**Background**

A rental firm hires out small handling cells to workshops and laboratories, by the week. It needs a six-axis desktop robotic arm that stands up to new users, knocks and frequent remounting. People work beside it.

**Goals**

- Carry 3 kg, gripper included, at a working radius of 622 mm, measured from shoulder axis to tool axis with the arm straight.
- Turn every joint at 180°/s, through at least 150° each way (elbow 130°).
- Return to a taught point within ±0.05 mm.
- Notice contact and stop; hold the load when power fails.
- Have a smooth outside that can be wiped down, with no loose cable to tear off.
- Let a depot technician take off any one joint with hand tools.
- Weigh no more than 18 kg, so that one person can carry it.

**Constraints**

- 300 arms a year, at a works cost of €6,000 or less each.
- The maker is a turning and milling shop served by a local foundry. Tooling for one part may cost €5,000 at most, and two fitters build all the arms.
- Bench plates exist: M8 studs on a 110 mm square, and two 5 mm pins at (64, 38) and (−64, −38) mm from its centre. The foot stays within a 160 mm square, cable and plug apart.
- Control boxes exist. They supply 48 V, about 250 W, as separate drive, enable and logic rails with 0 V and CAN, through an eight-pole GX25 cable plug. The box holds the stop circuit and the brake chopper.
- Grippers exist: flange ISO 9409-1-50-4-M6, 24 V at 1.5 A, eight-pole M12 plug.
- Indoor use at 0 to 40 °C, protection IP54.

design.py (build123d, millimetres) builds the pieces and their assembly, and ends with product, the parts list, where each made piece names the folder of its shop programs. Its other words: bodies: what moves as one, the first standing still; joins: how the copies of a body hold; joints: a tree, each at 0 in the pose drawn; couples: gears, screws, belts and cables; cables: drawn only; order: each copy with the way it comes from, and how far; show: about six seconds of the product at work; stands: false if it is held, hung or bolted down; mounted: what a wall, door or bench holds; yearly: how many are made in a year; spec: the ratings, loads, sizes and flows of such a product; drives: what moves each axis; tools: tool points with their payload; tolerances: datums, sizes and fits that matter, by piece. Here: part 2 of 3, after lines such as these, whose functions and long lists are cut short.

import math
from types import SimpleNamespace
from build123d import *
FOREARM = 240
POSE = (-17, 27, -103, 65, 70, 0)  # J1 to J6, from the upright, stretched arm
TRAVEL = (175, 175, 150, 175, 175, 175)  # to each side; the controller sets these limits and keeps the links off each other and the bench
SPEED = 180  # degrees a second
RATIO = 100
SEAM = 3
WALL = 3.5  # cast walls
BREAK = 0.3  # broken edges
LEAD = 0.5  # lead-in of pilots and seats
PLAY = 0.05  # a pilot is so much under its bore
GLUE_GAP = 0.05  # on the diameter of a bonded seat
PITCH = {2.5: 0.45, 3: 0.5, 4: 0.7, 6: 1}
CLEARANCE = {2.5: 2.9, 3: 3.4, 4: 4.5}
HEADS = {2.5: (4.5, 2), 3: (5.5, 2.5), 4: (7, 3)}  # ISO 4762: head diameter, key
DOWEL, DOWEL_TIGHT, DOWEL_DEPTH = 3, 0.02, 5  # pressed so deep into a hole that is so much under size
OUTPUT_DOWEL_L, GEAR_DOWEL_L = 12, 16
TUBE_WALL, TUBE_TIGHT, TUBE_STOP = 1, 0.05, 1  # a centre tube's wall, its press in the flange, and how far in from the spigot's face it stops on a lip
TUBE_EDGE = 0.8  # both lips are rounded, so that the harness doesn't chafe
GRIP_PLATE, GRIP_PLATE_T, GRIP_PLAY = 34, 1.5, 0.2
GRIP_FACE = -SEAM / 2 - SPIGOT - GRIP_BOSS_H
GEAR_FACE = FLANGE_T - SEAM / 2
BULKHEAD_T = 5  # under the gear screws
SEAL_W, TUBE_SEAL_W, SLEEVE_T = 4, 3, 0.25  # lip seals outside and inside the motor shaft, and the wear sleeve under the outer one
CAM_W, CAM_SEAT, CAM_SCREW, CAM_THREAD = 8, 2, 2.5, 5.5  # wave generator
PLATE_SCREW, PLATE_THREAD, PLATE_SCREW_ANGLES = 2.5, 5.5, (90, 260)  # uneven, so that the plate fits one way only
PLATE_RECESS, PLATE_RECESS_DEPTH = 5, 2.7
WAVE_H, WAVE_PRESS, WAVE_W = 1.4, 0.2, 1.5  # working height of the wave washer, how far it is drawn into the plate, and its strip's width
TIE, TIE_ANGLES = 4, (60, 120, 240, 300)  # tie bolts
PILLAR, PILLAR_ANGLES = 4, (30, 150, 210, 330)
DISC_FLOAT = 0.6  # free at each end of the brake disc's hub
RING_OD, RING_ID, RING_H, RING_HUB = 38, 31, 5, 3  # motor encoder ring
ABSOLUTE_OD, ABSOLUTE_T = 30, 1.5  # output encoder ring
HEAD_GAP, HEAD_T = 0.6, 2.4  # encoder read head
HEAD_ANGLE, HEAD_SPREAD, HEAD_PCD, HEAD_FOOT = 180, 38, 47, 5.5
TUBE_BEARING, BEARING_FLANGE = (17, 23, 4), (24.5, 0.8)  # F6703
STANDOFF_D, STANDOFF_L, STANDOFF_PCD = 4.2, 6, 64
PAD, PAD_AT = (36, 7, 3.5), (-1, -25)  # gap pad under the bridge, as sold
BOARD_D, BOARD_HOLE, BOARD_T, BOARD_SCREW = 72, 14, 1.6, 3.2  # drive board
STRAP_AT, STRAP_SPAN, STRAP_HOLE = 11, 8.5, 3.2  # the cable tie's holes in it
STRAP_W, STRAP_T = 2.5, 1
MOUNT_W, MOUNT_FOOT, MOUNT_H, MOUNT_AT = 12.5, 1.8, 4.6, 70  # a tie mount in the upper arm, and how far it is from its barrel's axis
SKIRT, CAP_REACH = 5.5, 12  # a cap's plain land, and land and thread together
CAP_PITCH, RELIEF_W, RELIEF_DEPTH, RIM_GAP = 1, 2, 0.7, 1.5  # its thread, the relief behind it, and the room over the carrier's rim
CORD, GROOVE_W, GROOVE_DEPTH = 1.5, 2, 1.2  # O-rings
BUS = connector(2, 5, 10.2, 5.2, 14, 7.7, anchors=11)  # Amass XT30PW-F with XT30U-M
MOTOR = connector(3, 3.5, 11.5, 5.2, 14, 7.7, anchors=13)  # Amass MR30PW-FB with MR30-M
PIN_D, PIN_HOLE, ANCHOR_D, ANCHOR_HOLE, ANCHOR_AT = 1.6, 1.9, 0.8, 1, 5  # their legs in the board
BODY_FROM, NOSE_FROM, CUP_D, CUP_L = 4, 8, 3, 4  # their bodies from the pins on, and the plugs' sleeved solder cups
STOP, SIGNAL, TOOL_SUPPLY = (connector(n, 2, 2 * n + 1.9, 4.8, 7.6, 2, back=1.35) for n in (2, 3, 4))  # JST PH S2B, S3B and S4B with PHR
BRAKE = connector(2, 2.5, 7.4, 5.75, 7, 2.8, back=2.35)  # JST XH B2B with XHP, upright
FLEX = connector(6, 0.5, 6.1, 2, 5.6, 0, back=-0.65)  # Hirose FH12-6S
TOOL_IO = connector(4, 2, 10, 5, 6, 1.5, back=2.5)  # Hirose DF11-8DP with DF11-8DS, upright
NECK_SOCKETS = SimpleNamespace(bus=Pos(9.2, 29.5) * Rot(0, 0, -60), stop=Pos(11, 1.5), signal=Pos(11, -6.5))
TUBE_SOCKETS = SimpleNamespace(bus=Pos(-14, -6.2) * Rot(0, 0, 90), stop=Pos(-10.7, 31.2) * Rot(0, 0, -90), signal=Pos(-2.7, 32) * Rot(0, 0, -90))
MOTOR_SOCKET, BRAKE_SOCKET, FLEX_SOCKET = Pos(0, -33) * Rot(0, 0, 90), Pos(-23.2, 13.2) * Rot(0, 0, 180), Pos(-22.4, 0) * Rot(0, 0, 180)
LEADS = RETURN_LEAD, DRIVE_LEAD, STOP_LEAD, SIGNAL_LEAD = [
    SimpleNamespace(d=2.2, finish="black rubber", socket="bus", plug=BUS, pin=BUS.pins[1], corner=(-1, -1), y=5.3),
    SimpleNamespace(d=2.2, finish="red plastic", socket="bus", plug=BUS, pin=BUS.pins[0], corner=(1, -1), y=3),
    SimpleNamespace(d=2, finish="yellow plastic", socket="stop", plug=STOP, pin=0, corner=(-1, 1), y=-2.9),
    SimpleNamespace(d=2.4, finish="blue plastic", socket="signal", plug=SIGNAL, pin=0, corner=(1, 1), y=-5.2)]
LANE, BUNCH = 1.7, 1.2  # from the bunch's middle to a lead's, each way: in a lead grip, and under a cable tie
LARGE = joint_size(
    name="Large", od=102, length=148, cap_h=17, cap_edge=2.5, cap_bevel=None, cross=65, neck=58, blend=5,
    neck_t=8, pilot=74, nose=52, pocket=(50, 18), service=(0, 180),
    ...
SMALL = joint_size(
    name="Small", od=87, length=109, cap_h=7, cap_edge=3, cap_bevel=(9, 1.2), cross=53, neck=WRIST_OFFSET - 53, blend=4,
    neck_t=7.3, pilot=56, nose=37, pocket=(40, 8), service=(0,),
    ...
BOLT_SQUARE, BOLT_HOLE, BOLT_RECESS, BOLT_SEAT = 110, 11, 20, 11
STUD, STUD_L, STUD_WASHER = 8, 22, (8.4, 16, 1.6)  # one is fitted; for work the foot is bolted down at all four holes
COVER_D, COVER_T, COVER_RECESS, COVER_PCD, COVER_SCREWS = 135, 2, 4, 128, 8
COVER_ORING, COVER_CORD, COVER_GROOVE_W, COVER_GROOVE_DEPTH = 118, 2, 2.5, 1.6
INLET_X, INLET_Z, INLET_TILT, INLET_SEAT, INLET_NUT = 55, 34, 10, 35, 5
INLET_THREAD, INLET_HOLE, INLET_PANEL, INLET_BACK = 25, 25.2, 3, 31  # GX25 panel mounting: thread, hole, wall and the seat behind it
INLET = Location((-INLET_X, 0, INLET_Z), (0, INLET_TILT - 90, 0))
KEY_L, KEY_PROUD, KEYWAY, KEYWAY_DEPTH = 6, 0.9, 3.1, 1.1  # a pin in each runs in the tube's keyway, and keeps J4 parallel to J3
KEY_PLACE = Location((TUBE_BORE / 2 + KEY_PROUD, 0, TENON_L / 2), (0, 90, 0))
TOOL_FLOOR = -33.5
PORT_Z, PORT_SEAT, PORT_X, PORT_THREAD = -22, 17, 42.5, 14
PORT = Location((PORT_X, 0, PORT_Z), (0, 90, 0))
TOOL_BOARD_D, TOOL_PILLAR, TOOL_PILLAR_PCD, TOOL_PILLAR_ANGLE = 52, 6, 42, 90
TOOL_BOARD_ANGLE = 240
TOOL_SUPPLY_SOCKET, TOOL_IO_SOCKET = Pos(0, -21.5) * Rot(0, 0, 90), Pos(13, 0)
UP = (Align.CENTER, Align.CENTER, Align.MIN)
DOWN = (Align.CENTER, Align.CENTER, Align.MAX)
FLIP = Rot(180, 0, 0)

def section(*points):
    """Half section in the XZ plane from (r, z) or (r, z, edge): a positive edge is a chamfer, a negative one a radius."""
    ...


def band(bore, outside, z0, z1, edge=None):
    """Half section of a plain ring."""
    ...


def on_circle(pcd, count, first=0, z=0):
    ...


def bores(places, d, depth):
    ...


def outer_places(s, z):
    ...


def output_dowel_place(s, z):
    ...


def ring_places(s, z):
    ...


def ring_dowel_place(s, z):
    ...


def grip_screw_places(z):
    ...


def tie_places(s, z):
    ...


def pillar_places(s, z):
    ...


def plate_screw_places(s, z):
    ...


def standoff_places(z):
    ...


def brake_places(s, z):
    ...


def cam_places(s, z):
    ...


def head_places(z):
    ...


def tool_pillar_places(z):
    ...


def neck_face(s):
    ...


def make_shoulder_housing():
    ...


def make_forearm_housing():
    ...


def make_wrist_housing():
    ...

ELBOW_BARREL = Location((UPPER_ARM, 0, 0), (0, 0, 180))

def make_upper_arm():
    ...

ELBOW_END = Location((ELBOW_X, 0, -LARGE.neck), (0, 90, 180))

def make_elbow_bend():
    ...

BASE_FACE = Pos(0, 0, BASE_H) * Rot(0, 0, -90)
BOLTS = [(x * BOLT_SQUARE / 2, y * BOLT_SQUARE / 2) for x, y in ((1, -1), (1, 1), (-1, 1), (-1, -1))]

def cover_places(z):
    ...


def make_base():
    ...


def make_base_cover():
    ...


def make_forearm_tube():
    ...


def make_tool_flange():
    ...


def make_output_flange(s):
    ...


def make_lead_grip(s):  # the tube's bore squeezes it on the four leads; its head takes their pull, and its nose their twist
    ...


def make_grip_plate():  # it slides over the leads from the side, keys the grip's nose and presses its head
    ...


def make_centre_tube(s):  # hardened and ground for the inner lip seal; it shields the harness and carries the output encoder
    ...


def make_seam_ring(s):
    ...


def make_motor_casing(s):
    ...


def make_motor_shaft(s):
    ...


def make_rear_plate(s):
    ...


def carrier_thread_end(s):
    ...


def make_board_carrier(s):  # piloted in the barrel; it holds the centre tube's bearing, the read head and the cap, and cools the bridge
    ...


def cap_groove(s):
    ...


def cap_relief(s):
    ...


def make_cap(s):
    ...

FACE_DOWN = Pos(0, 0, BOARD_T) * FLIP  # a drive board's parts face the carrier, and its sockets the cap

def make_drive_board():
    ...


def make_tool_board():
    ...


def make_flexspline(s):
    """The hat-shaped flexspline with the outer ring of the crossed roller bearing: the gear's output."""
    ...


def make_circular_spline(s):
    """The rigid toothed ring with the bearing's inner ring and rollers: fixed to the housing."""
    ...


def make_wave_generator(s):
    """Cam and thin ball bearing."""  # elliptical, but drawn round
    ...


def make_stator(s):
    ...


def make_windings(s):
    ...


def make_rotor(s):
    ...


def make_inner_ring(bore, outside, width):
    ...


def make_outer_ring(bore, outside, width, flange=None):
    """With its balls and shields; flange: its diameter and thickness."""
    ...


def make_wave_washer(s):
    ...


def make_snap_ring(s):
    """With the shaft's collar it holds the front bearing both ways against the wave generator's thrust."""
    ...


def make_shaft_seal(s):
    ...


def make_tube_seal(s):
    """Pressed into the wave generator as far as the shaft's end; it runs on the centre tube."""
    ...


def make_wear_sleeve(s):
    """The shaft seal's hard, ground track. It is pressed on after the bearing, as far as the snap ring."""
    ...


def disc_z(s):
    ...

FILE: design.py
def make_brake_body(s):
    """Coil, springs, armature and cover plate."""
    z, r, spigot, hub, disc = s.plate_top, s.brake_od / 2, (s.plate_bore - PLAY) / 2, s.brake_seat / 2 + 3, s.brake_pcd / 2 - 2.5
    bore, low, high = s.rear_bearing[0] / 2 + 0.5, disc_z(s) - 0.1, disc_z(s) + 1.7
    with BuildPart() as brake:
        revolve(section((bore, z - 1.5), (spigot, z - 1.5, BREAK), (spigot, z), (r, z, LEAD), (r, low - 2.5), (r - 0.5, low - 2.5), (r - 0.5, low - 2), (r, low - 2),
                        (r, s.brake_top, BREAK), (hub, s.brake_top), (hub, high), (disc, high), (disc, low), (hub, low), (hub, z + 2.5), (bore, z + 2.5)), Axis.Z)
        bores(brake_places(s, s.brake_top), CLEARANCE[3], s.brake_h)
    return brake.part


def make_brake_disc(s):
    """It slides on the shaft's flats, so that both its faces rub."""
    z, hub = s.flats_z + DISC_FLOAT, s.brake_seat + 5
    length = s.brake_top + 1 - DISC_FLOAT - z
    with BuildPart() as disc:
        with BuildSketch(Plane.XY.offset(z)):
            Circle(hub / 2)
        extrude(amount=length)
        with BuildSketch(Plane.XY.offset(disc_z(s))):
            Circle(s.brake_pcd / 2 - 3)
        extrude(amount=1.6)
        with BuildSketch(Plane.XY.offset(z)):
            Circle(s.brake_seat / 2)
            Rectangle(s.flats, hub, mode=Mode.INTERSECT)
        extrude(amount=length, mode=Mode.SUBTRACT)
        chamfer(disc.faces().sort_by(Axis.Z)[0].inner_wires()[0].edges(), BREAK)
    return disc.part


def make_motor_encoder_ring(s):
    z, bore = s.ring_z, s.ring_seat / 2
    with BuildPart() as ring:
        revolve(section((bore, z, BREAK), (RING_OD / 2, z, BREAK), (RING_OD / 2, z + RING_H), (RING_ID / 2, z + RING_H), (RING_ID / 2, z + RING_HUB), (bore, z + RING_HUB)), Axis.Z)
    return ring.part


def make_output_encoder_ring(s):
    """Its hub stops on the end of the centre tube, and slides in the carrier's bearing."""
    track, top = s.ring_z + RING_H, s.tube_end + TUBE_STOP
    bore, hub = (s.tube_od + GLUE_GAP) / 2, (TUBE_BEARING[0] - 0.01) / 2
    with BuildPart() as ring:
        revolve(section((bore, track - ABSOLUTE_T, BREAK), (ABSOLUTE_OD / 2, track - ABSOLUTE_T), (ABSOLUTE_OD / 2, track), (hub, track), (hub, top, LEAD),
                        (s.tube_bore / 2, top, -TUBE_EDGE), (s.tube_bore / 2, s.tube_end), (bore, s.tube_end)), Axis.Z)
    return ring.part


def make_read_head():
    """Hangs under the carrier and reaches over both encoder rings."""
    inner, outer, foot, tongue = RING_OD / 2 + 1.5, HEAD_PCD / 2 + 3, HEAD_SPREAD + 8, 14
    with BuildPart() as head:
        revolve(Rot(0, 0, HEAD_ANGLE - foot) * band(2 * inner, 2 * outer, -HEAD_FOOT, 0), Axis.Z, 2 * foot)
        revolve(Rot(0, 0, HEAD_ANGLE - tongue) * band(TUBE_BEARING[1] + 1, 2 * inner, -HEAD_T, 0), Axis.Z, 2 * tongue)
        bores(head_places(0), 3, HEAD_FOOT)
    return head.part


def make_gap_pad():
    """Soft and tacky; the board and its MOSFETs press into it."""
    with BuildPart() as pad:
        Box(*PAD, align=UP)
    return pad.part


def keyed(width, thick):
    """A connector's outline with two cut corners, so that its plug enters one way only."""
    with BuildSketch() as outline:
        Rectangle(width, thick)
        chamfer(outline.vertices().group_by(Axis.X)[-1], thick / 4)
    return outline.sketch


def make_socket(c):
    with BuildPart() as socket:
        Box(c.width, c.thick, c.length, align=UP)
        extrude(Pos(0, 0, 2) * keyed(c.width - 1.4, c.thick - 1.4), c.length, mode=Mode.SUBTRACT)
    return socket.part


def make_plug(c):
    with BuildPart() as plug:
        extrude(Pos(0, 0, 2.3) * keyed(c.width - 1.4, c.thick - 1.4), c.length - 2.3)
        extrude(Pos(0, 0, c.length) * keyed(c.width, c.thick - 0.4), c.grip)
    return plug.part


def make_power_socket(c):
    """Its contacts stand out behind and are bent down into the board, and two anchors take the plug's push."""
    legs = [(x, 0, PIN_D) for x in c.pins] + [(x, ANCHOR_AT, ANCHOR_D) for x in c.anchors]
    with BuildPart() as socket:
        with Locations((0, 0, BODY_FROM)):
            Box(c.width, c.thick, NOSE_FROM - BODY_FROM, align=UP)
        with Locations((0, 0, ANCHOR_AT)):
            Box(2 * c.anchors[1] + ANCHOR_HOLE, c.thick / 2, 2)
        extrude(Pos(0, 0, NOSE_FROM) * keyed(c.width - 1.4, c.thick - 1.4), c.length - NOSE_FROM)
        with Locations(*[(x, 0, -1) for x in c.pins]):
            Cylinder(1, BODY_FROM + 1, align=UP)
        for x, z, d in legs:
            with Locations(Location((x, 0, z), (90, 0, 0))):
                Cylinder(d / 2, c.thick / 2 + BOARD_T + 1, align=UP)
    return socket.part


def make_power_plug(c):
    end = c.length + c.grip - CUP_L
    with BuildPart() as plug:
        extrude(Pos(0, 0, NOSE_FROM) * keyed(c.width, c.thick), end - NOSE_FROM)
        extrude(Pos(0, 0, NOSE_FROM) * keyed(c.width - 1.4, c.thick - 1.4), c.length - NOSE_FROM + 0.3, mode=Mode.SUBTRACT)
        with Locations(*[(x, 0, end) for x in c.pins]):
            Cylinder(CUP_D / 2, CUP_L, align=UP)
    return plug.part


def make_flex_socket():
    with BuildPart() as socket:
        Box(FLEX.width, FLEX.thick, FLEX.length, align=UP)
        with Locations((0, 0, 2)):
            Box(3.6, 0.4, FLEX.length, align=UP, mode=Mode.SUBTRACT)
    return socket.part


def make_cable_tie():
    """Through two holes in the board, or under a mount's bridge, and round the four leads."""
    foot, crown, high = (STRAP_SPAN - 1.5) / 2, 2 * BUNCH - 0.2, BOARD_T + 4 * BUNCH - 0.1
    with BuildPart() as tie:
        with BuildSketch(Plane.XZ):
            inside = Polygon((-foot, 0), (foot, 0), (foot, BOARD_T), (crown, high), (-crown, high), (-foot, BOARD_T), align=None, mode=Mode.PRIVATE)
            offset(inside, STRAP_T)
            add(inside, mode=Mode.SUBTRACT)
        extrude(amount=STRAP_W / 2, both=True)
        with Locations((foot + 1.8, 0, BOARD_T + 0.5)):
            Box(3.6, 4.4, 3.6, align=UP)
    return tie.part


def make_tie_mount():
    """Its pad of adhesive takes the curve of the upper arm's wall."""
    wall = LARGE.neck_od / 2 - WALL
    with BuildPart() as mount:
        Box(MOUNT_W, MOUNT_W, MOUNT_FOOT, align=UP)
        Box(STRAP_SPAN - 1.5, 8, MOUNT_H, align=UP)
        with Locations((0, 0, MOUNT_FOOT)):
            Box(MOUNT_W, STRAP_W + 0.5, MOUNT_H - MOUNT_FOOT - BOARD_T, align=UP, mode=Mode.SUBTRACT)
        with Locations(Location((0, 0, wall), (90, 0, 0))):
            Cylinder(wall, 2 * MOUNT_W, mode=Mode.INTERSECT)
    return mount.part


# ================================================================ connectors outside
def make_inlet_socket():
    """GX25 panel socket, pushed in from behind. Its flange is bedded in sealant and its solder cups are potted."""
    r, back = INLET_THREAD / 2, -INLET_PANEL
    with BuildPart() as socket:
        revolve(section((0, back - 9), (r, back - 9, LEAD), (r, back - 3), (15, back - 3), (15, back), (r, back), (r, 18, LEAD), (10.5, 18), (10.5, 7), (0, 7)), Axis.Z)
        with Locations(*on_circle(13, 7, 0, back - 9), Pos(0, 0, back - 9)):  # solder cups
            Cylinder(1.3, 5, align=DOWN)
    return socket.part


def make_inlet_plug():
    """GX25 cable plug: nose, tapered shell and a two-screw cable clamp."""
    with BuildPart() as plug:
        revolve(section((0, 7), (10.4, 7), (10.4, 18), (11.5, 18), (11.5, 19.5), (10.4, 19.5), (10.4, 22), (11, 22), (11, 36, -30), (7.5, 54, -1), (6, 54), (6, 56),
                        (7, 56, LEAD), (7, 64, LEAD), (0, 64)), Axis.Z)
        with Locations((0, 0, 60)):
            Box(5, 19, 7)
        with Locations(*[Location((2.5, y, 60), (0, 90, 0)) for y in (-7.3, 7.3)], Location((0, -10.4, 30), (90, 0, 0))):
            Cylinder(2, 1.6, align=UP)
        bores([Pos(0, 0, 64)], 9.2, 6)
    return plug.part


def make_inlet_ring():
    with BuildPart() as ring:
        revolve(section((12.5, 9), (15, 9, 0.8), (15, 22, 0.8), (10.5, 22), (10.5, 19.5), (12.5, 19.5)), Axis.Z)
        with Locations(*on_circle(30, 36, 0, 11)):  # the grip
            Box(0.8, 1, 9, align=UP, mode=Mode.SUBTRACT)
    return ring.part


def make_tool_socket():
    """IEC 61076-2-101 M12 A socket with an M14 x 1 tail, sealed under its collar."""
    with BuildPart() as socket:
        revolve(section((5, -11), (PORT_THREAD / 2, -11, LEAD), (PORT_THREAD / 2, 0), (8, 0), (8, 2, BREAK), (7, 2), (7, 6, BREAK), (6, 6), (6, -3), (5, -3)), Axis.Z)
    return socket.part


def make_tool_socket_insert():
    with BuildPart() as insert:
        revolve(section((0, -11), (5, -11), (5, -3), (4.2, -3), (4.2, 5.5, BREAK), (0, 5.5)), Axis.Z)
        bores([*on_circle(5.5, 7, 0, 5.5), Pos(0, 0, 5.5)], 1, 6)
    return insert.part


# ================================================================ fasteners
def make_cap_screw(d, length):
    head, key = HEADS[d]
    with BuildPart() as screw:
        revolve(section((0, -length), (d / 2, -length, 0.12 * d), (d / 2, 0), (head / 2, 0), (head / 2, d, 0.1 * d), (0, d)), Axis.Z)
        with BuildSketch(Plane.XY.offset(d)):
            RegularPolygon(key / 2, 6, major_radius=False)
        extrude(amount=-0.55 * d, mode=Mode.SUBTRACT)
    return screw.part


def make_button_screw(d, length):
    """ISO 7380."""
    head, high, key = 1.9 * d, 0.55 * d, {3: 2, 4: 2.5}[d]
    with BuildPart() as screw:
        revolve(section((0, -length), (d / 2, -length, 0.12 * d), (d / 2, 0), (head / 2, 0), (head / 2, 0.1 * d), (0.4 * head, 0.37 * d), (0.22 * head, high), (0, high)), Axis.Z)
        with BuildSketch(Plane.XY.offset(high)):
            RegularPolygon(key / 2, 6, major_radius=False)
        extrude(amount=-0.35 * d, mode=Mode.SUBTRACT)
    return screw.part


def make_pin(d, length):
    with BuildPart() as pin:
        Cylinder(d / 2, length, align=UP)
        chamfer(pin.edges().filter_by(GeomType.CIRCLE), d / 10)
    return pin.part


PILLAR_FLATS = {3: 5.5, 4: 7}


def make_pillar(d, length):
    """Male-female standoff; the stud is two diameters long, and so is the thread unless the pillar is too short."""
    with BuildPart() as pillar:
        with BuildSketch():
            RegularPolygon(PILLAR_FLATS[d] / 2, 6, major_radius=False, rotation=30)
        extrude(amount=length)
        revolve(section((0, -2 * d), (d / 2, -2 * d, BREAK), (d / 2, 0), (0, 0)), Axis.Z)
        bores([Pos(0, 0, length)], d, min(length - 1.5, 2 * d))
    return pillar.part


def make_oring(bore, cord=CORD):
    with BuildPart() as ring:
        Torus((bore + cord) / 2, cord / 2)
    return ring.part


def make_nut(d, flats, height):
    with BuildPart() as nut:
        with BuildSketch():
            RegularPolygon(flats / 2, 6, major_radius=False)
        extrude(amount=height)
        corners = 0.58 * flats
        revolve(section((d / 2, 0), (corners, 0, 1), (corners, height, 1), (d / 2, height)), Axis.Z, mode=Mode.INTERSECT)
    return nut.part


def make_washer(bore, outside, thick):
    with BuildPart() as washer:
        revolve(band(bore, outside, 0, thick), Axis.Z)
    return washer.part


# ================================================================ where the joints stand
def after_neck(s):
    """From a housing to the seam of the joint whose output is screwed to its neck."""
    return neck_face(s) * Pos(0, 0, SEAM / 2)


def chain():
    """Each joint's housing and output in the pose. J1 and J2 turn their housings, the others their outputs."""
    q1, q2, q3, q4, q5, q6 = POSE
    o1 = BASE_FACE * Pos(0, 0, SEAM / 2)
    h1 = o1 * Rot(0, 0, 180 + q1)
    o2 = h1 * after_neck(LARGE)
    h2 = o2 * Rot(0, 0, 180 + q2)
    h3 = h2 * ELBOW_BARREL
    o3 = h3 * Rot(0, 0, 180 + q3)
    h4 = o3 * Location((FOREARM, 0, SMALL.cross - LARGE.neck), (0, 180, 0))
    o4 = h4 * Rot(0, 0, 180 - q4)
    h5 = o4 * after_neck(SMALL).inverse()
    o5 = h5 * Rot(0, 0, 180 - q5)
    h6 = o5 * after_neck(SMALL).inverse()
    o6 = h6 * Rot(0, 0, 180 - q6)
    rows = [("J1", LARGE, h1, o1, "shoulder", "base", "Shoulder housing-1", "Base-1", 1),
            ("J2", LARGE, h2, o2, "upper arm", "shoulder", "Upper arm-1", "Shoulder housing-1", 1),
            ("J3", LARGE, h3, o3, "upper arm", "forearm", "Upper arm-1", "Elbow bend-1", 1),
            ("J4", SMALL, h4, o4, "forearm", "wrist 1", "Forearm housing-1", "Wrist housing-1", -1),
            ("J5", SMALL, h5, o5, "wrist 1", "wrist 2", "Wrist housing-1", "Wrist housing-2", -1),
            ("J6", SMALL, h6, o6, "wrist 2", "tool", "Wrist housing-2", "Tool flange-1", -1)]
    keys = ("name", "s", "housing", "output", "housing_body", "output_body", "casting", "neighbour", "sense")
    return [SimpleNamespace(index=k, **dict(zip(keys, row))) for k, row in enumerate(rows)]


JOINTS = J1, J2, J3, J4, J5, J6 = chain()
ARM, WRIST = JOINTS[:3], JOINTS[3:]
TUBE_ENDS = J3.output * ELBOW_END, J4.housing * neck_face(SMALL)
TOOL_BOARD_Z = TOOL_FLOOR + TOOL_PILLAR


def lying(socket, c):
    """A socket that lies on a board; its z points out of its mouth."""
    return socket * Location(Plane((-c.back, 0, BOARD_T + c.thick / 2), (0, 1, 0), (1, 0, 0)))


def upright(socket, c):
    return socket * Location((c.thick / 2 - c.back, 0, BOARD_T), (0, 0, 90))


def board_of(j):
    return j.housing * Pos(0, 0, j.s.board_z)


def harness_socket(j, end, lead):
    return lying(board_of(j) * getattr(end, lead.socket), lead.plug)


TOOL_BOARD = J6.output * Pos(0, 0, TOOL_BOARD_Z) * Rot(0, 0, TOOL_BOARD_ANGLE)
BUS_PLACES, STOP_PLACES, SIGNAL_PLACES = ([harness_socket(j, end, lead) for j in JOINTS for end in (NECK_SOCKETS, TUBE_SOCKETS)] for lead in (DRIVE_LEAD, STOP_LEAD, SIGNAL_LEAD))
MOTOR_PLACES = [lying(board_of(j) * MOTOR_SOCKET, MOTOR) for j in JOINTS]
BRAKE_PLACES = [upright(board_of(j) * BRAKE_SOCKET, BRAKE) for j in JOINTS]
FLEX_PLACES = [lying(board_of(j) * FLEX_SOCKET, FLEX) for j in JOINTS]
SUPPLY_PLACE, IO_PLACE = lying(TOOL_BOARD * TOOL_SUPPLY_SOCKET, TOOL_SUPPLY), upright(TOOL_BOARD * TOOL_IO_SOCKET, TOOL_IO)
MOUNT_Z = LARGE.cross + LARGE.neck_od / 2 - WALL
MOUNT_PLACES = [j.housing * Pos(MOUNT_AT, 0, MOUNT_Z) * FLIP * Rot(0, 0, 90) for j in (J2, J3)]
TIE_PLACES = [board_of(j) * Pos(0, STRAP_AT) for j in JOINTS] + [mount * Pos(0, 0, MOUNT_H - BOARD_T) for mount in MOUNT_PLACES]


def placed(piece, places):
    return [p * piece for p in places]


def in_housings(joints, piece, places=(Location(),)):
    return [j.housing * p * piece for j in joints for p in places]


def on_outputs(joints, piece, places=(Location(),)):
    return [j.output * p * piece for j in joints for p in places]


def by_size(piece, places):
    """A piece that both joint sizes share, at the places that each size gives."""
    return [j.housing * p * piece for j in JOINTS for p in places(j.s)]


def level(z):
    return [Pos(0, 0, z)]


if __name__ == "__main__":
    L, S = LARGE, SMALL
    button, short_button, screw_10 = make_button_screw(3, 8), make_button_screw(3, 5), make_cap_screw(3, 10)
    key, dowel = make_pin(DOWEL, KEY_L), make_pin(DOWEL, OUTPUT_DOWEL_L)
    assembly = Compound(children=[
        Location() * make_base(),  # Base-1
        Pos(0, 0, COVER_RECESS - COVER_T) * make_base_cover(),  # Base cover-1
        Pos(0, 0, COVER_RECESS + COVER_GROOVE_DEPTH - COVER_CORD / 2) * make_oring(COVER_ORING, COVER_CORD),  # Cover O-ring-1
        *[p * button for p in cover_places(COVER_RECESS - COVER_T)],  # Cover screw
        Pos(*BOLTS[0], 0) * make_pin(STUD, STUD_L),  # Bench stud-1
        Pos(*BOLTS[0], BOLT_SEAT) * make_washer(*STUD_WASHER),  # Bench washer-1
        Pos(*BOLTS[0], BOLT_SEAT + STUD_WASHER[2]) * make_nut(STUD, 13, 6.8),  # Bench nut-1
        INLET * make_inlet_socket(),  # Inlet socket-1
        INLET * make_nut(INLET_THREAD, 29, INLET_NUT),  # Inlet nut-1
        INLET * make_inlet_plug(),  # Inlet plug-1
        INLET * make_inlet_ring(),  # Inlet plug ring-1
        J1.housing * make_shoulder_housing(),  # Shoulder housing-1
        J2.housing * make_upper_arm(),  # Upper arm-1
        J3.output * make_elbow_bend(),  # Elbow bend-1
        TUBE_ENDS[0] * make_forearm_tube(),  # Forearm tube-1
        *[end * KEY_PLACE * FLIP * key for end in TUBE_ENDS],  # Forearm key
        J4.housing * make_forearm_housing(),  # Forearm housing-1
        *in_housings([J5, J6], make_wrist_housing()),  # Wrist housing
        J6.output * make_tool_flange(),  # Tool flange-1
        J6.output * PORT * make_tool_socket(),  # Tool socket-1
        J6.output * PORT * make_tool_socket_insert(),  # Tool socket insert-1
        *on_outputs([J6], make_pillar(3, TOOL_PILLAR), tool_pillar_places(TOOL_FLOOR)),  # Tool board pillar
        TOOL_BOARD * make_tool_board(),  # Tool board-1
        *on_outputs([J6], short_button, tool_pillar_places(TOOL_BOARD_Z + BOARD_T)),  # Tool board screw
        SUPPLY_PLACE * make_socket(TOOL_SUPPLY),  # Tool supply socket-1
        SUPPLY_PLACE * make_plug(TOOL_SUPPLY),  # Tool supply plug-1
        IO_PLACE * make_socket(TOOL_IO),  # Tool lead socket-1
        IO_PLACE * make_plug(TOOL_IO),  # Tool lead plug-1
        *on_outputs(ARM, make_output_flange(L)),  # Large output flange
        *on_outputs(ARM, make_centre_tube(L)),  # Large centre tube
        *on_outputs(ARM, make_lead_grip(L)),  # Large lead grip
        *on_outputs(ARM, make_seam_ring(L)),  # Large seam ring
        *on_outputs(ARM, make_oring(L.gear_oring), level(GEAR_FACE + GROOVE_DEPTH - CORD / 2)),  # Large gear O-ring
        *on_outputs(ARM, make_flexspline(L)),  # Large flexspline
        *on_outputs(ARM, make_cap_screw(3, L.output_screw), outer_places(L, GEAR_FACE + L.outer_w)),  # Large output screw
        *in_housings(ARM, make_circular_spline(L)),  # Large circular spline
        *in_housings(ARM, screw_10, ring_places(L, L.gear_back + BULKHEAD_T)),  # Large gear screw
        *in_housings(ARM, make_wave_generator(L)),  # Large wave generator
        *in_housings(ARM, make_motor_casing(L)),  # Large motor casing
        *in_housings(ARM, make_shaft_seal(L)),  # Large shaft seal
        *in_housings(ARM, make_wear_sleeve(L)),  # Large wear sleeve
        *in_housings(ARM, make_tube_seal(L)),  # Large tube seal
        *in_housings(ARM, make_snap_ring(L)),  # Large snap ring
        *in_housings(ARM, make_outer_ring(*L.front_bearing), level(L.front_bearing_z)),  # Large front bearing outer ring
        *in_housings(ARM, make_inner_ring(*L.front_bearing), level(L.front_bearing_z)),  # Large front bearing inner ring
        *in_housings(ARM, make_outer_ring(*L.rear_bearing), level(L.rear_bearing_z)),  # Large rear bearing outer ring
        *in_housings(ARM, make_inner_ring(*L.rear_bearing), level(L.rear_bearing_z)),  # Large rear bearing inner ring
        *in_housings(ARM, make_wave_washer(L), level(L.rear_bearing_z + L.rear_bearing[2])),  # Large wave washer
        *in_housings(ARM, make_stator(L)),  # Large stator
        *in_housings(ARM, make_windings(L)),  # Large stator windings
        *in_housings(ARM, make_rotor(L)),  # Large rotor
        *in_housings(ARM, make_motor_shaft(L)),  # Large motor shaft
        *in_housings(ARM, make_rear_plate(L)),  # Large rear plate
        *in_housings(ARM, make_cap_screw(TIE, L.tie_length), tie_places(L, L.plate_top)),  # Large tie bolt
        *in_housings(ARM, make_brake_body(L)),  # Large brake body
        *in_housings(ARM, make_brake_disc(L)),  # Large brake disc
        *in_housings(ARM, make_cap_screw(3, L.brake_screw), brake_places(L, L.brake_top)),  # Large brake screw
        *in_housings(ARM, make_motor_encoder_ring(L)),  # Large motor encoder ring
        *on_outputs(ARM, make_output_encoder_ring(L)),  # Large output encoder ring
        *in_housings(ARM, make_pillar(PILLAR, L.pillar), pillar_places(L, L.plate_top)),  # Large board pillar
        *in_housings(ARM, make_board_carrier(L)),  # Large board carrier
        *in_housings(ARM, make_cap(L)),  # Large cap
        *in_housings(ARM, make_oring(L.mouth - 2 * CORD), level(sum(cap_groove(L)) / 2)),  # Large cap O-ring
        *on_outputs(WRIST, make_output_flange(S)),  # Small output flange
        *on_outputs(WRIST, make_centre_tube(S)),  # Small centre tube
        *on_outputs(WRIST, make_lead_grip(S)),  # Small lead grip
        *on_outputs(WRIST, make_seam_ring(S)),  # Small seam ring
        *on_outputs(WRIST, make_oring(S.gear_oring), level(GEAR_FACE + GROOVE_DEPTH - CORD / 2)),  # Small gear O-ring
        *on_outputs(WRIST, make_flexspline(S)),  # Small flexspline
        *on_outputs(WRIST, make_cap_screw(3, S.output_screw), outer_places(S, GEAR_FACE + S.outer_w)),  # Small output screw
        *in_housings(WRIST, make_circular_spline(S)),  # Small circular spline
        *in_housings(WRIST, screw_10, ring_places(S, S.gear_back + BULKHEAD_T)),  # Small gear screw
        *in_housings(WRIST, make_wave_generator(S)),  # Small wave generator
        *in_housings(WRIST, make_motor_casing(S)),  # Small motor casing
        *in_housings(WRIST, make_shaft_seal(S)),  # Small shaft seal
        *in_housings(WRIST, make_wear_sleeve(S)),  # Small wear sleeve
        *in_housings(WRIST, make_tube_seal(S)),  # Small tube seal
        *in_housings(WRIST, make_snap_ring(S)),  # Small snap ring
        *in_housings(WRIST, make_outer_ring(*S.front_bearing), level(S.front_bearing_z)),  # Small front bearing outer ring
        *in_housings(WRIST, make_inner_ring(*S.front_bearing), level(S.front_bearing_z)),  # Small front bearing inner ring
        *in_housings(WRIST, make_outer_ring(*S.rear_bearing), level(S.rear_bearing_z)),  # Small rear bearing outer ring
        *in_housings(WRIST, make_inner_ring(*S.rear_bearing), level(S.rear_bearing_z)),  # Small rear bearing inner ring
        *in_housings(WRIST, make_wave_washer(S), level(S.rear_bearing_z + S.rear_bearing[2])),  # Small wave washer
        *in_housings(WRIST, make_stator(S)),  # Small stator
        *in_housings(WRIST, make_windings(S)),  # Small stator windings
        *in_housings(WRIST, make_rotor(S)),  # Small rotor
        *in_housings(WRIST, make_motor_shaft(S)),  # Small motor shaft
        *in_housings(WRIST, make_rear_plate(S)),  # Small rear plate
        *in_housings(WRIST, make_cap_screw(TIE, S.tie_length), tie_places(S, S.plate_top)),  # Small tie bolt
        *in_housings(WRIST, make_brake_body(S)),  # Small brake body
        *in_housings(WRIST, make_brake_disc(S)),  # Small brake disc
        *in_housings(WRIST, make_cap_screw(3, S.brake_screw), brake_places(S, S.brake_top)),  # Small brake screw
        *in_housings(WRIST, make_motor_encoder_ring(S)),  # Small motor encoder ring
        *on_outputs(WRIST, make_output_encoder_ring(S)),  # Small output encoder ring
        *in_housings(WRIST, make_pillar(PILLAR, S.pillar), pillar_places(S, S.plate_top)),  # Small board pillar
        *in_housings(WRIST, make_board_carrier(S)),  # Small board carrier
        *in_housings(WRIST, make_cap(S)),  # Small cap
        *in_housings(WRIST, make_oring(S.mouth - 2 * CORD), level(sum(cap_groove(S)) / 2)),  # Small cap O-ring
        *[j.output * output_dowel_place(j.s, -SEAM / 2 - DOWEL_DEPTH) * dowel for j in JOINTS],  # Output dowel
        *on_outputs(JOINTS, make_grip_plate(), level(GRIP_FACE - GRIP_PLATE_T)),  # Grip plate

        *on_outputs(JOINTS, make_button_screw(3, 6), grip_screw_places(GRIP_FACE - GRIP_PLATE_T)),  # Grip screw
        *by_size(make_pin(DOWEL, GEAR_DOWEL_L), lambda s: [ring_dowel_place(s, s.gear_back - DOWEL_DEPTH)]),  # Gear dowel
        *by_size(make_cap_screw(CAM_SCREW, 10), lambda s: [p * FLIP for p in cam_places(s, s.gear_back - CAM_W)]),  # Wave generator screw
        *by_size(make_cap_screw(PLATE_SCREW, 8), lambda s: plate_screw_places(s, s.plate_top - PLATE_RECESS_DEPTH)),  # Plate screw
        *by_size(make_read_head(), lambda s: level(s.carrier_z)),  # Encoder read head
        *by_size(button, lambda s: head_places(s.carrier_top)),  # Read head screw
        *by_size(make_button_screw(PILLAR, 8), lambda s: pillar_places(s, s.carrier_top)),  # Carrier screw
        *by_size(make_outer_ring(*TUBE_BEARING, BEARING_FLANGE), lambda s: level(s.tube_bearing_z)),  # Tube bearing outer ring
        *by_size(make_inner_ring(*TUBE_BEARING), lambda s: level(s.tube_bearing_z)),  # Tube bearing inner ring
        *by_size(make_washer(3, STANDOFF_D, STANDOFF_L), lambda s: standoff_places(s.carrier_z)),  # Board standoff
        *by_size(make_gap_pad(), lambda s: [Pos(*PAD_AT, s.carrier_top)]),  # Gap pad
        *by_size(make_drive_board(), lambda s: [Pos(0, 0, s.board_z) * FACE_DOWN]),  # Drive board
        *by_size(short_button, lambda s: standoff_places(s.board_z + BOARD_T)),  # Board screw
        *placed(make_power_socket(BUS), BUS_PLACES),  # Bus socket
        *placed(make_power_plug(BUS), BUS_PLACES),  # Bus plug
        *placed(make_socket(STOP), STOP_PLACES),  # Stop socket
        *placed(make_plug(STOP), STOP_PLACES),  # Stop plug
        *placed(make_socket(SIGNAL), SIGNAL_PLACES),  # Signal socket
        *placed(make_plug(SIGNAL), SIGNAL_PLACES),  # Signal plug
        *placed(make_power_socket(MOTOR), MOTOR_PLACES),  # Motor socket
        *placed(make_power_plug(MOTOR), MOTOR_PLACES),  # Motor plug
        *placed(make_socket(BRAKE), BRAKE_PLACES),  # Brake socket
        *placed(make_plug(BRAKE), BRAKE_PLACES),  # Brake plug
        *placed(make_flex_socket(), FLEX_PLACES),  # Encoder socket
        *placed(make_tie_mount(), MOUNT_PLACES),  # Tie mount
        *placed(make_cable_tie(), TIE_PLACES),  # Cable tie
    ])


# ================================================================ the product
PAINT = "#e2e4ea paint"
SHARED = {"Output dowel": 1, "Gear dowel": 1, "Wave generator screw": 4, "Plate screw": 2, "Encoder read head": 1, "Read head screw": 2, "Carrier screw": 4,
          "Tube bearing outer ring": 1, "Tube bearing inner ring": 1, "Board standoff": 4, "Gap pad": 1, "Drive board": 1, "Board screw": 4, "Bus socket": 2, "Bus plug": 2,
          "Stop socket": 2, "Stop plug": 2, "Signal socket": 2, "Signal plug": 2, "Motor socket": 1, "Motor plug": 1, "Brake socket": 1, "Brake plug": 1, "Encoder socket": 1,
          "Cable tie": 1, "Grip plate": 1, "Grip screw": 2}


def copies(j, *parts):
    """The names of a joint's copies of these parts."""
    names = []
    for part in parts:
        if part in SHARED:
            piece, count, before = part, SHARED[part], j.index
        else:
            counts = {"output screw": j.s.outer_n, "gear screw": j.s.ring_n, "tie bolt": 4, "brake screw": 4, "board pillar": 4}
            piece, count, before = f"{j.s.name} {part}", counts.get(part, 1), j.index % 3
        names += [f"{piece}-{before * count + k + 1}" for k in range(count)]
    return names


def copy(j, part):
    return copies(j, part)[0]


def numbered(piece, first, last):
    return [f"{piece}-{k}" for k in range(first, last + 1)]


def point(frame, *xyz):
    return [round(v, 4) for v in (frame * Pos(*xyz)).position]


def way(frame, *xyz):
    return [round(v, 6) for v in ((frame * Pos(*xyz)).position - frame.position).normalized()]


def thread(male, d, pitch, start, end):
    return {"male": male, "d": d, "pitch": pitch, "from": list(start), "to": list(end)}


def tapped(places, depth):
    return [thread(False, 3, PITCH[3], point(p, 0, 0, 0), point(p, 0, 0, -depth)) for p in places]


def made(name, material, finish, **more):
    return {name: {"folder": name.lower().replace(" ", "_").replace("-", "_"), "material": material, "finish": finish, **more}}


def bought(name, sold_as, material, finish, grams, **more):
    return {name: {"bought": sold_as, "material": material, "finish": finish, "grams": grams, **more}}


def pillar(name, d, length, metal, grams):
    return bought(name, f"male-female hexagon standoff M{d} x {length} + {2 * d}, {PILLAR_FLATS[d]} across flats, {metal}", metal, metal, grams,
                  threads=[thread(True, d, PITCH[d], (0, 0, 0), (0, 0, -2 * d)), thread(False, d, PITCH[d], (0, 0, length), (0, 0, max(length - 2 * d, 1.5)))])


def hard_dowel(name, length):
    return bought(name, f"hardened dowel pin {DOWEL} m6 x {length}, steel, ISO 8734", "hardened steel, 60 HRC", "ground steel", round(0.0555 * length, 2))


def bearing(name, number, sizes, grams):
    sold_as = "thin section ball bearing {}, {} x {} x {}".format(number, *sizes)
    return {**bought(f"{name} outer ring", sold_as, "bearing steel", "ground steel", round(0.65 * grams, 1)),
            **bought(f"{name} inner ring", sold_as, "bearing steel", "ground steel", round(0.35 * grams, 1))}


def joint_pieces(s, gear_grams, motor, rpm, motor_grams, front, rear, bearing_grams, brake, brake_grams, ring_grams):
    n = s.name
    gear = f"strain wave reducer, hat type with crossed roller bearing, size {s.gear}, {RATIO} to 1, high torque, {s.peak} N m peak, bore {s.cam_bore}"
    motor = f"frameless torque motor {s.stator_od} x {s.stack}, bore {s.rotor_bore}, {motor} N m, 48 V, wound for {rpm} rpm"
    brake = f"spring-applied brake {brake} N m, 48 V 5 W, bore {s.brake_seat}, {s.brake_od} x {s.brake_h}"
    return {
        **made(f"{n} output flange", "aluminium 6061-T6", "aluminium"),
        **made(f"{n} centre tube", "stainless steel 420", "ground steel"),
        **made(f"{n} seam ring", "rubber NBR", "black rubber"),
        **made(f"{n} lead grip", "rubber NBR", "black rubber"),
        **made(f"{n} motor casing", "aluminium 6061-T6", "aluminium"),
        **made(f"{n} motor shaft", "aluminium 7075-T6", "grey aluminium"),
        **made(f"{n} rear plate", "aluminium 6061-T6", "aluminium"),
        **made(f"{n} board carrier", "aluminium 6061-T6", "aluminium", threads=[thread(False, s.cap_thread, CAP_PITCH, (0, 0, s.rim_top), (0, 0, carrier_thread_end(s)))]),
        **made(f"{n} cap", "aluminium 6061-T6", PAINT, threads=[thread(True, s.cap_thread, CAP_PITCH, (0, 0, s.end - CAP_REACH), (0, 0, cap_relief(s)[0]))]),
        **bought(f"{n} flexspline", gear, "alloy steel", "bright steel", gear_grams[0]),
        **bought(f"{n} circular spline", gear, "alloy steel", "grey steel", gear_grams[1], threads=tapped(ring_places(s, s.gear_back), 6.5)),
        **bought(f"{n} wave generator", gear, "bearing steel", "bright steel", gear_grams[2]),
        **bought(f"{n} stator", motor, "laminated silicon steel", "steel", motor_grams[0]),
        **bought(f"{n} stator windings", motor, "copper, potted", "copper", motor_grams[1]),
        **bought(f"{n} rotor", motor, "steel ring with neodymium magnets", "nickel", motor_grams[2]),
        **bought(f"{n} brake body", brake, "steel", "blackened steel", brake_grams[0]),
        **bought(f"{n} brake disc", brake, "steel", "grey steel", brake_grams[1]),
        **bought(f"{n} motor encoder ring", f"absolute magnetic encoder ring {RING_OD}, bore {s.ring_seat}, 17 bit", "aluminium hub with a bonded magnet track", "dark grey steel", ring_grams[0]),
        **bought(f"{n} output encoder ring", f"absolute magnetic encoder ring {ABSOLUTE_OD} on a hub, bore {s.tube_od}, 20 bit", "stainless steel", "dark grey steel", ring_grams[1]),
        **bought(f"{n} shaft seal", f"rotary shaft seal {s.front_bearing[0]} x {s.seal_od} x {SEAL_W}, type G, nbr", "rubber", "black rubber", 2.5),
        **bought(f"{n} tube seal", f"rotary shaft seal {s.tube_od} x {s.cam_bore} x {TUBE_SEAL_W}, type G, nbr", "rubber", "black rubber", 0.7),
        **bought(f"{n} wear sleeve", f"thin-wall wear sleeve for a shaft seal, bore {s.front_bearing[0]}, {s.sleeve} wide, ground free of lead", "hardened stainless steel, 55 HRC",
                 "ground steel", round(0.0245 * SLEEVE_T * s.front_bearing[0] * s.sleeve, 1)),
        **bearing(f"{n} front bearing", f"{front}-2Z C3", s.front_bearing, bearing_grams[0]),
        **bearing(f"{n} rear bearing", f"{rear}-2Z C3", s.rear_bearing, bearing_grams[1]),
        **bought(f"{n} wave washer", f"narrow wave spring washer for bearing {rear}, strip {WAVE_W} x {s.wave_strip}, free height {s.wave_free}, 40 N at {WAVE_H}", "spring steel",
                 "bright steel", round(0.0245 * (s.rear_bearing[1] - WAVE_W) * WAVE_W * s.wave_strip, 1), flexible=True),
        **bought(f"{n} snap ring", f"flat snap ring SW{s.front_bearing[0]}, {s.snap_ring[1]} thick, groove {s.snap_ring[0]}", "spring steel", "blackened steel",
                 round(0.0245 * math.prod(s.snap_ring), 1), flexible=True),
        **pillar(f"{n} board pillar", PILLAR, s.pillar, "aluminium", round(0.115 * s.pillar, 1)),
        f"{n} gear O-ring": {"bought": f"ORING {s.gear_oring}x{CORD}"},
        f"{n} cap O-ring": {"bought": f"ORING {s.mouth - 2 * CORD:g}x{CORD}"},
        f"{n} output screw": {"bought": f"ISO4762 M3x{s.output_screw} 12.9"},
        f"{n} gear screw": {"bought": "ISO4762 M3x10 12.9"},
        f"{n} tie bolt": {"bought": f"ISO4762 M{TIE}x{s.tie_length}"},
        f"{n} brake screw": {"bought": f"ISO4762 M3x{s.brake_screw}"},
    }


INLET_PLUG = "GX aviation plug GX25-8, 8 contacts, 9 mm cable, 250 V, 10 A"
TOOL_SOCKET = "circular connector M12 A, 8 pins, panel, screw-in, 30 V, 2 A"
INLET_SOCKET = "GX aviation connector, 25 mm panel socket, 8 pins, 250 V, 10 A"
# The six castings are A356-T6, solution treated, quenched and aged before they are machined; the grade is named without its temper
PIECES = {
    **made("Base", "aluminium A356", PAINT),
    **made("Base cover", "aluminium 5052-H32", "aluminium"),
    **made("Shoulder housing", "aluminium A356", PAINT),
    **made("Upper arm", "aluminium A356", PAINT),
    **made("Elbow bend", "aluminium A356", PAINT),
    **made("Forearm housing", "aluminium A356", PAINT),
    **made("Wrist housing", "aluminium A356", PAINT),
    **made("Forearm tube", "aluminium 6061-T6", PAINT),
    **made("Tool flange", "aluminium 6061-T6", "aluminium"),
    **made("Grip plate", "aluminium 5052-H32", "aluminium"),
    **made("Drive board", "FR4", "green"),
    **made("Tool board", "FR4", "green"),
    **joint_pieces(LARGE, (400, 420, 70), 1.25, 3500, (161, 110, 113), 6807, 6805, (29, 22), 1.2, (230, 30), (10, 9.5)),
    **joint_pieces(SMALL, (210, 205, 35), 0.25, 5000, (45, 38, 33), 6705, 6704, (7, 6), 0.3, (125, 17), (11, 14)),
    **bearing("Tube bearing", "F6703-2Z, flanged", TUBE_BEARING, 4.4),
    **bought("Inlet socket", INLET_SOCKET, "zinc alloy, nickel plated", "nickel", 34, threads=[thread(True, INLET_THREAD, 1, (0, 0, -INLET_PANEL), (0, 0, 18))]),
    **bought("Inlet nut", INLET_SOCKET, "brass, nickel plated", "nickel", 9, threads=[thread(False, INLET_THREAD, 1, (0, 0, 0), (0, 0, INLET_NUT))]),
    **bought("Inlet plug", INLET_PLUG, "zinc alloy, nickel plated", "chrome", 45),
    **bought("Inlet plug ring", INLET_PLUG, "zinc alloy, nickel plated", "nickel", 16, threads=[thread(False, INLET_THREAD, 1, (0, 0, 9), (0, 0, 19.5))]),
    **bought("Tool socket", TOOL_SOCKET, "brass, nickel plated", "nickel", 12, threads=[thread(True, PORT_THREAD, 1, (0, 0, 0), (0, 0, -11)), thread(False, 12, 1, (0, 0, 6), (0, 0, -3))]),
    **bought("Tool socket insert", TOOL_SOCKET, "pa66", "black plastic", 1),
    **bought("Encoder read head", "dual magnetic encoder read head, 3.3 V, SPI, with flat flex tail", "PPS", "black plastic", 4, threads=tapped(head_places(0), HEAD_FOOT)),
    **bought("Bus socket", "Amass XT30PW-F right-angle board socket, 2 pins, 15 A, keyed", "pa66", "yellow plastic", 1.2),
    **bought("Bus plug", "Amass XT30U-M cable plug, 2 pins, 15 A, keyed", "pa66", "yellow plastic", 0.8),
    **bought("Stop socket", "JST PH side-entry board socket S2B-PH-K-S, 2 pins, 2 A, keyed", "pa66", "white plastic", 0.2),
    **bought("Stop plug", "JST PH crimp plug PHR-2, 2 pins, 2 A, keyed", "pa66", "white plastic", 0.2),
    **bought("Signal socket", "JST PH side-entry board socket S3B-PH-K-S, 3 pins, 2 A, keyed", "pa66", "white plastic", 0.3),
    **bought("Signal plug", "JST PH crimp plug PHR-3, 3 pins, 2 A, keyed", "pa66", "white plastic", 0.2),
    **bought("Motor socket", "Amass MR30PW-FB right-angle board socket, 3 pins, 15 A, keyed", "pa66", "yellow plastic", 1.7),
    **bought("Motor plug", "Amass MR30-M cable plug, 3 pins, 15 A, keyed", "pa66", "yellow plastic", 1.3),
    **bought("Brake socket", "JST XH top-entry board socket B2B-XH-A, 2 pins, 3 A, keyed", "pa66", "white plastic", 0.3),
    **bought("Brake plug", "JST XH crimp plug XHP-2, 2 pins, 3 A, keyed", "pa66", "white plastic", 0.2),
    **bought("Encoder socket", "Hirose FH12-6S-0.5SH flat flex board socket, 6 pins", "LCP", "white plastic", 0.2),
    **bought("Tool supply socket", "JST PH side-entry board socket S4B-PH-K-S, 4 pins, 2 A, keyed", "pa66", "white plastic", 0.4),
    **bought("Tool supply plug", "JST PH crimp plug PHR-4, 4 pins, 2 A, keyed", "pa66", "white plastic", 0.3),
    **bought("Tool lead socket", "Hirose DF11-8DP-2DSA board socket, 2 x 4 pins, 2 A, keyed", "pa66", "black plastic", 0.4),
    **bought("Tool lead plug", "Hirose DF11-8DS-2C crimp plug, 2 x 4 pins, 2 A, keyed", "pa66", "black plastic", 0.3),
    **bought("Tie mount", f"self-adhesive cable tie mount {MOUNT_W} x {MOUNT_W}", "pa66", "white plastic", 0.4),
    **bought("Cable tie", "cable tie 2.5 x 100", "pa66", "white plastic", 0.2, flexible=True),
    **bought("Bench stud", f"stud M{STUD} in the bench plate", "steel", "zinc steel", 8, threads=[thread(True, STUD, 1.25, (0, 0, 0), (0, 0, STUD_L))]),
    **bought("Gap pad", "self-adhesive thermal pad {} x {} x {}, 6 W/mK, insulating".format(*PAD), "silicone", "light blue rubber", 3),
    **pillar("Tool board pillar", 3, TOOL_PILLAR, "brass", 1.4),
    **hard_dowel("Output dowel", OUTPUT_DOWEL_L),
    **hard_dowel("Gear dowel", GEAR_DOWEL_L),
    "Bench washer": {"bought": f"ISO7089 M{STUD}"},
    "Bench nut": {"bought": f"ISO4032 M{STUD}"},
    "Cover O-ring": {"bought": f"ORING {COVER_ORING}x{COVER_CORD}"},
    "Forearm key": {"bought": f"ISO2338 {DOWEL}x{KEY_L}"},
    "Cover screw": {"bought": "ISO7380 M3x8"},
    "Tool board screw": {"bought": "ISO7380 M3x5"},
    "Grip screw": {"bought": "ISO7380 M3x6"},
    "Wave generator screw": {"bought": f"ISO4762 M{CAM_SCREW}x10"},
    "Plate screw": {"bought": f"ISO4762 M{PLATE_SCREW}x8"},
    "Read head screw": {"bought": "ISO7380 M3x8"},
    "Carrier screw": {"bought": f"ISO7380 M{PILLAR}x8"},
    "Board standoff": {"bought": f"STANDOFF M3x{STANDOFF_L}"},
    "Board screw": {"bought": "ISO7380 M3x5"},
}

SOCKETS, PLUGS = ([f"{kind} {half}" for kind in ("Bus", "Motor", "Stop", "Signal", "Brake")] for half in ("socket", "plug"))
OUTPUT_PARTS = ("output flange", "centre tube", "lead grip", "Grip plate", "Grip screw", "seam ring", "gear O-ring", "flexspline", "output screw", "output encoder ring",
                "Tube bearing inner ring", "Output dowel")
ROTOR_PARTS = ("wave generator", "Wave generator screw", "tube seal", "motor shaft", "wear sleeve", "snap ring", "rotor", "front bearing inner ring", "rear bearing inner ring",
               "brake disc", "motor encoder ring")
HOUSING_PARTS = ("circular spline", "gear screw", "Gear dowel", "motor casing", "shaft seal", "front bearing outer ring", "rear bearing outer ring", "wave washer", "stator",
                 "stator windings", "rear plate", "Plate screw", "tie bolt", "brake body", "brake screw", "board pillar", "board carrier", "Carrier screw", "Encoder read head",
                 "Read head screw", "Tube bearing outer ring", "Board standoff", "Gap pad", "Drive board", "Board screw", *SOCKETS, *PLUGS, "Encoder socket", "Cable tie",
                 "cap", "cap O-ring")
MOUNTS, MOUNT_TIES = numbered("Tie mount", 1, len(MOUNT_PLACES)), numbered("Cable tie", len(JOINTS) + 1, len(TIE_PLACES))
TOOL_SOCKETS = ["Tool supply socket-1", "Tool lead socket-1"]
TOOL_PLUGS = [name.replace("socket", "plug") for name in TOOL_SOCKETS]
BODIES = {
    "base": ["Base-1"],
    "shoulder": ["Shoulder housing-1"],
    "upper arm": ["Upper arm-1", *MOUNTS, *MOUNT_TIES],
    "forearm": ["Elbow bend-1", "Forearm tube-1", *numbered("Forearm key", 1, 2), "Forearm housing-1"],
    "wrist 1": ["Wrist housing-1"],
    "wrist 2": ["Wrist housing-2"],
    "tool": ["Tool flange-1", "Tool socket-1", "Tool socket insert-1", "Tool board-1", *numbered("Tool board pillar", 1, 3), *numbered("Tool board screw", 1, 3),
             *TOOL_SOCKETS, *TOOL_PLUGS],
}
HINGES, COUPLES, DRIVES = [], [], []
# Glue is epoxy in the forearm and on stators and rotors, and retaining compound elsewhere; encoder rings take the weak grade, and pull off for service.
JOINS = [["Tool socket insert-1", "Tool socket-1", "press"], *[[socket, "Tool board-1", "solder"] for socket in TOOL_SOCKETS],
         *[[plug, socket, "press"] for plug, socket in zip(TOOL_PLUGS, TOOL_SOCKETS)],
         ["Elbow bend-1", "Forearm tube-1", "glue"], ["Forearm housing-1", "Forearm tube-1", "glue"],
         ["Forearm key-1", "Elbow bend-1", "press"], ["Forearm key-2", "Forearm housing-1", "press"],
         *[[mount, "Upper arm-1", "glue"] for mount in MOUNTS], *[[tie, mount, "tie"] for tie, mount in zip(MOUNT_TIES, MOUNTS)]]
for j, angle, travel in zip(JOINTS, POSE, TRAVEL):
    rotor, turns_housing = f"{j.name} rotor", j.index < 2
    BODIES[j.housing_body] += copies(j, *HOUSING_PARTS)
    BODIES[j.output_body] += copies(j, *OUTPUT_PARTS)
    BODIES[rotor] = copies(j, *ROTOR_PARTS)
    axis = {"type": "hinge", "at": point(j.housing, 0, 0, GEAR_FACE + j.s.outer_w / 2), "axis": way(j.housing, 0, 0, j.sense)}
    on, moves = (j.output_body, j.housing_body) if turns_housing else (j.housing_body, j.output_body)
    HINGES += [{"name": j.name, "on": on, "moves": moves, **axis, "range": [-travel - angle, travel - angle]},
               {"name": rotor, "on": j.housing_body, "moves": rotor, **axis, "at": point(j.housing, 0, 0, j.s.stack_z)}]
    COUPLES.append({"follows": rotor, "drive": j.name, "ratio": RATIO if turns_housing else -RATIO, "between": copies(j, "wave generator", "flexspline"), "unit": True})
    DRIVES.append({"joint": j.name, "by": copies(j, "stator", "rotor"), "rated": j.s.rated, "peak": j.s.peak, "speed": SPEED, "brake": True})
    JOINS += [[*copies(j, a, b), how] for a, b, how in (
        ("centre tube", "output flange", "press"), ("seam ring", "output flange", "press"), ("lead grip", "centre tube", "press"), ("output encoder ring", "centre tube", "glue"),
        ("stator", "motor casing", "glue"), ("shaft seal", "motor casing", "press"), ("front bearing outer ring", "motor casing", "glue"),
        ("rotor", "motor shaft", "glue"), ("front bearing inner ring", "motor shaft", "press"), ("rear bearing inner ring", "motor shaft", "press"),
        ("wear sleeve", "motor shaft", "press"), ("tube seal", "wave generator", "press"), ("motor encoder ring", "motor shaft", "glue"),
        ("Tube bearing outer ring", "board carrier", "glue"), ("Gap pad", "board carrier", "glue"), ("Cable tie", "Drive board", "tie"))]
    JOINS += [[standoff, copy(j, "board carrier"), "press"] for standoff in copies(j, "Board standoff")]
    JOINS += [[socket, copy(j, "Drive board"), "solder"] for socket in copies(j, *SOCKETS, "Encoder socket")]
    JOINS += [[plug, socket, "press"] for plug, socket in zip(copies(j, *PLUGS), copies(j, *SOCKETS))]
    JOINS += [[copy(j, "Output dowel"), j.neighbour, "press"], [copy(j, "Gear dowel"), j.casting, "press"]]


# ---------------------------------------------------------------- order of assembly
# All screws and pillars take medium thread lock. The gears' screws get 2 N m on degreased, dry faces, which then hold 205 N m (small joints 70); only the pilots take sealant.
# A motor goes in without its brake, so that its shaft can be turned to ease the wave generator in and centre it; then the tie bolts get 2 N m.
# A cap's thread and O-ring take silicone grease; it is screwed on by hand with about 2 N m.
# Each harness section is threaded through its lead grip, gets its plugs, and is sleeved against chafing and tested beforehand. The small plugs pass the centre tube one after
#   the other, and the grip is pushed home with soap and screwed down before the flange goes on its link; the other end is laid through that link before its motor goes in.
#   The power plug passes the large tubes too; in a wrist it is soldered on once the encoder rings are in.
# For service a joint comes off whole, with the section that its grip holds: with its cap off, a long key goes down beside the leads and through a hole in the bulkhead, and the
#   joint is turned from one output screw to the next; the screws stay captive under the bulkhead. A large joint has two such holes, so 75 degrees each way reach all twelve.
def put(names, frame=None, side=1, travel=40, **more):
    """A step along the z of a frame."""
    names = [names] if isinstance(names, str) else names
    return {"put": names, "from": way(frame, 0, 0, side), "travel": travel, **more} if frame else {"put": names, **more}


def group(name, steps, frame, side, travel):
    return [{"group": name, "steps": steps}, put(f"@{name}", frame, side, travel)]


def plug_in(name, socket):
    """A plug comes down from above, and is pushed into its lying socket."""
    return put(name, path=[[round(6.5 * v, 4) for v in way(socket, 0, 0, 1)], [round(30 * v, 4) for v in way(socket, 0, 1, 0)]])


def mount_in(name, j):
    """A tie mount goes in through the barrel's mouth, and is stuck to the wall of the upper arm's tube."""
    moves = ((0, 0, -10), (-MOUNT_AT, 0, 0), (0, 0, 60))
    return put(name, path=[[round(math.hypot(*move) * v, 4) for v in way(j.housing, *move)] for move in moves])


def gear_steps(j):
    """The gear and its output flange go onto the neighbouring link."""
    f = j.output
    flange = [put(copy(j, "output flange")), put(copy(j, "centre tube"), f, 1, 15), put(copy(j, "seam ring"), f, -1, 10),
              put(copy(j, "lead grip"), f, -1, 15), put(copy(j, "Grip plate"), f, -1, 10), put(copies(j, "Grip screw"), f, -1, 15)]
    gear = [put(copies(j, "flexspline", "circular spline")), put(copy(j, "gear O-ring"), f, -1, 10)]
    return [put(copy(j, "Output dowel"), f, 1, 15), *group(f"{j.name} flange", flange, f, 1, 20), *group(f"{j.name} gear", gear, f, 1, j.s.tube_end),
            put(copies(j, "output screw"), f, 1, 40)]


def drive_steps(j):
    """Everything that goes in from the cap's end."""
    f, s = j.housing, j.s
    shaft = [put(copy(j, "motor shaft")), put(copy(j, "rotor"), f, 1, 70), put(copies(j, "rear bearing inner ring", "rear bearing outer ring"), f, 1, 45)]
    motor = [put(copy(j, "motor casing")), put(copies(j, "front bearing inner ring", "front bearing outer ring"), f, 1, 50),
             put(copies(j, "stator", "stator windings"), f, 1, 40), *group(f"{j.name} shaft", shaft, f, 1, 60),
             put(copy(j, "snap ring"), f, -1, 12), put(copy(j, "wear sleeve"), f, -1, 10), put(copy(j, "shaft seal"), f, -1, 10), put(copy(j, "wave washer"), f, 1, 40),
             put(copy(j, "rear plate"), f, 1, 45), put(copies(j, "Plate screw"), f, 1, 15), put(copies(j, "board pillar"), f, 1, 15),
             put(copy(j, "wave generator"), f, -1, 10), put(copy(j, "tube seal"), f, -1, 10), put(copies(j, "Wave generator screw"), f, -1, 20)]
    carrier = [put(copy(j, "board carrier")), put(copies(j, "Board standoff"), f, -1, 10), put(copy(j, "Encoder read head"), f, -1, 10),
               put(copies(j, "Read head screw"), f, 1, 20), put(copy(j, "Gap pad"), f, 1, 15)]
    board = [put(copy(j, "Drive board")), put(copies(j, *SOCKETS, "Encoder socket"), f, 1, 10)]
    pair = slice(2 * j.index, 2 * j.index + 2)
    sockets = [*BUS_PLACES[pair], MOTOR_PLACES[j.index], *STOP_PLACES[pair], *SIGNAL_PLACES[pair]]
    plugs = [*map(plug_in, copies(j, *PLUGS), sockets), put(copy(j, "Brake plug"), f, 1, 25)]
    cap = [put(copy(j, "cap")), put(copy(j, "cap O-ring"), in_place="opened")]
    return [put(copy(j, "Gear dowel"), f, 1, s.end), put(copies(j, "gear screw"), f, 1, s.end), *group(f"{j.name} motor", motor, f, 1, s.end - 10),
            put(copies(j, "tie bolt"), f, 1, s.end - 20), put(copies(j, "brake body", "brake disc"), f, 1, 55), put(copies(j, "brake screw"), f, 1, 60),
            put(copy(j, "motor encoder ring"), f, 1, 30), put(copy(j, "output encoder ring"), f, 1, 30),
            *group(f"{j.name} carrier", carrier, f, 1, 30), put(copies(j, "Carrier screw"), f, 1, 25),
            put(copies(j, "Tube bearing inner ring", "Tube bearing outer ring"), f, 1, 25), *group(f"{j.name} board", board, f, 1, 20),
            put(copies(j, "Board screw"), f, 1, 20), *plugs, put(copy(j, "Cable tie"), in_place="tied"), *group(f"{j.name} cap", cap, f, 1, 25)]


def keyed_casting(name, end):
    """end: 1 at the elbow, 2 at the wrist."""
    return [put(name), put(f"Forearm key-{end}", TUBE_ENDS[end - 1] * KEY_PLACE, 1, 10)]


WORLD = Location()
# The forearm is bonded and cured aside, and is one link from then on.
FOREARM_STEPS = [*keyed_casting("Elbow bend-1", 1), put("Forearm tube-1", TUBE_ENDS[0], 1, 25),
                 *group("forearm housing", keyed_casting("Forearm housing-1", 2), TUBE_ENDS[0], 1, 25)]
UPPER_ARM_STEPS = [put("Upper arm-1"), *map(mount_in, MOUNTS, (J2, J3)), put(MOUNT_TIES, in_place="tied")]
TOOL_STEPS = [put("Tool flange-1"), put(["Tool socket-1", "Tool socket insert-1"], J6.output * PORT, 1, 15), put(numbered("Tool board pillar", 1, 3), J6.output, 1, 40),
              *group("tool board", [put("Tool board-1"), put(TOOL_SOCKETS, J6.output, 1, 10)], J6.output, 1, 30), put(numbered("Tool board screw", 1, 3), J6.output, 1, 35),
              plug_in(TOOL_PLUGS[0], SUPPLY_PLACE), put(TOOL_PLUGS[1], IO_PLACE, 1, 25)]
ORDER = [
    put("Base-1"), put("Inlet socket-1", path=[[40 * v for v in way(INLET, 0, 0, -1)], [0, 0, -60]]), put("Inlet nut-1", INLET, 1, 25),
    put("Cover O-ring-1", WORLD, -1, 10), put("Base cover-1", WORLD, -1, 10), put(numbered("Cover screw", 1, COVER_SCREWS), WORLD, -1, 15),
    put("Bench stud-1", WORLD, -1, 25), put("Bench washer-1", WORLD, 1, 25), put("Bench nut-1", WORLD, 1, 25),
    *gear_steps(J1), put(J1.casting, J1.housing, 1, 120), *gear_steps(J2), *drive_steps(J1),
    *group("upper arm", UPPER_ARM_STEPS, J2.housing, 1, 120), *drive_steps(J2),
    *group("forearm", [*FOREARM_STEPS, *gear_steps(J3)], J3.housing, -1, 120), *drive_steps(J3),
    *group("first wrist housing", [put(J5.casting), *gear_steps(J4)], J4.housing, -1, 95), *drive_steps(J4),
    *group("second wrist housing", [put(J6.casting), *gear_steps(J5)], J5.housing, -1, 95), *drive_steps(J5),
    *group("tool end", [*TOOL_STEPS, *gear_steps(J6)], J6.housing, -1, 95), *drive_steps(J6),
    put(["Inlet plug-1", "Inlet plug ring-1"], INLET, 1, 20),
]

# ---------------------------------------------------------------- cables
# Each length that twists is held at both ends, by the output flange's lead grip and by the drive board's cable tie, so that no plug feels a move.
# It lies straight in the middle of the joint's travel.
ALONG_X, BACK_X, ALONG_Y, ALONG_Z, BACK_Z = (1, 0, 0), (-1, 0, 0), (0, 1, 0), (0, 0, 1), (0, 0, -1)
# Beyond the board's cable tie the power leads turn back, one over the other, and the stop lead swings aside.
TURNS = [[((-1.5, 20, 7.5), (-0.15, 1, 0.6)), ((-9, 26, 9), (-1, 0, -0.3))], [((1.5, 16, 4), (0, 1, 0.2)), ((-5, 22.2, 5.6), (-1, 0, 0))], [((-6, 17, 1.3), (-1, 0.25, 0))], []]
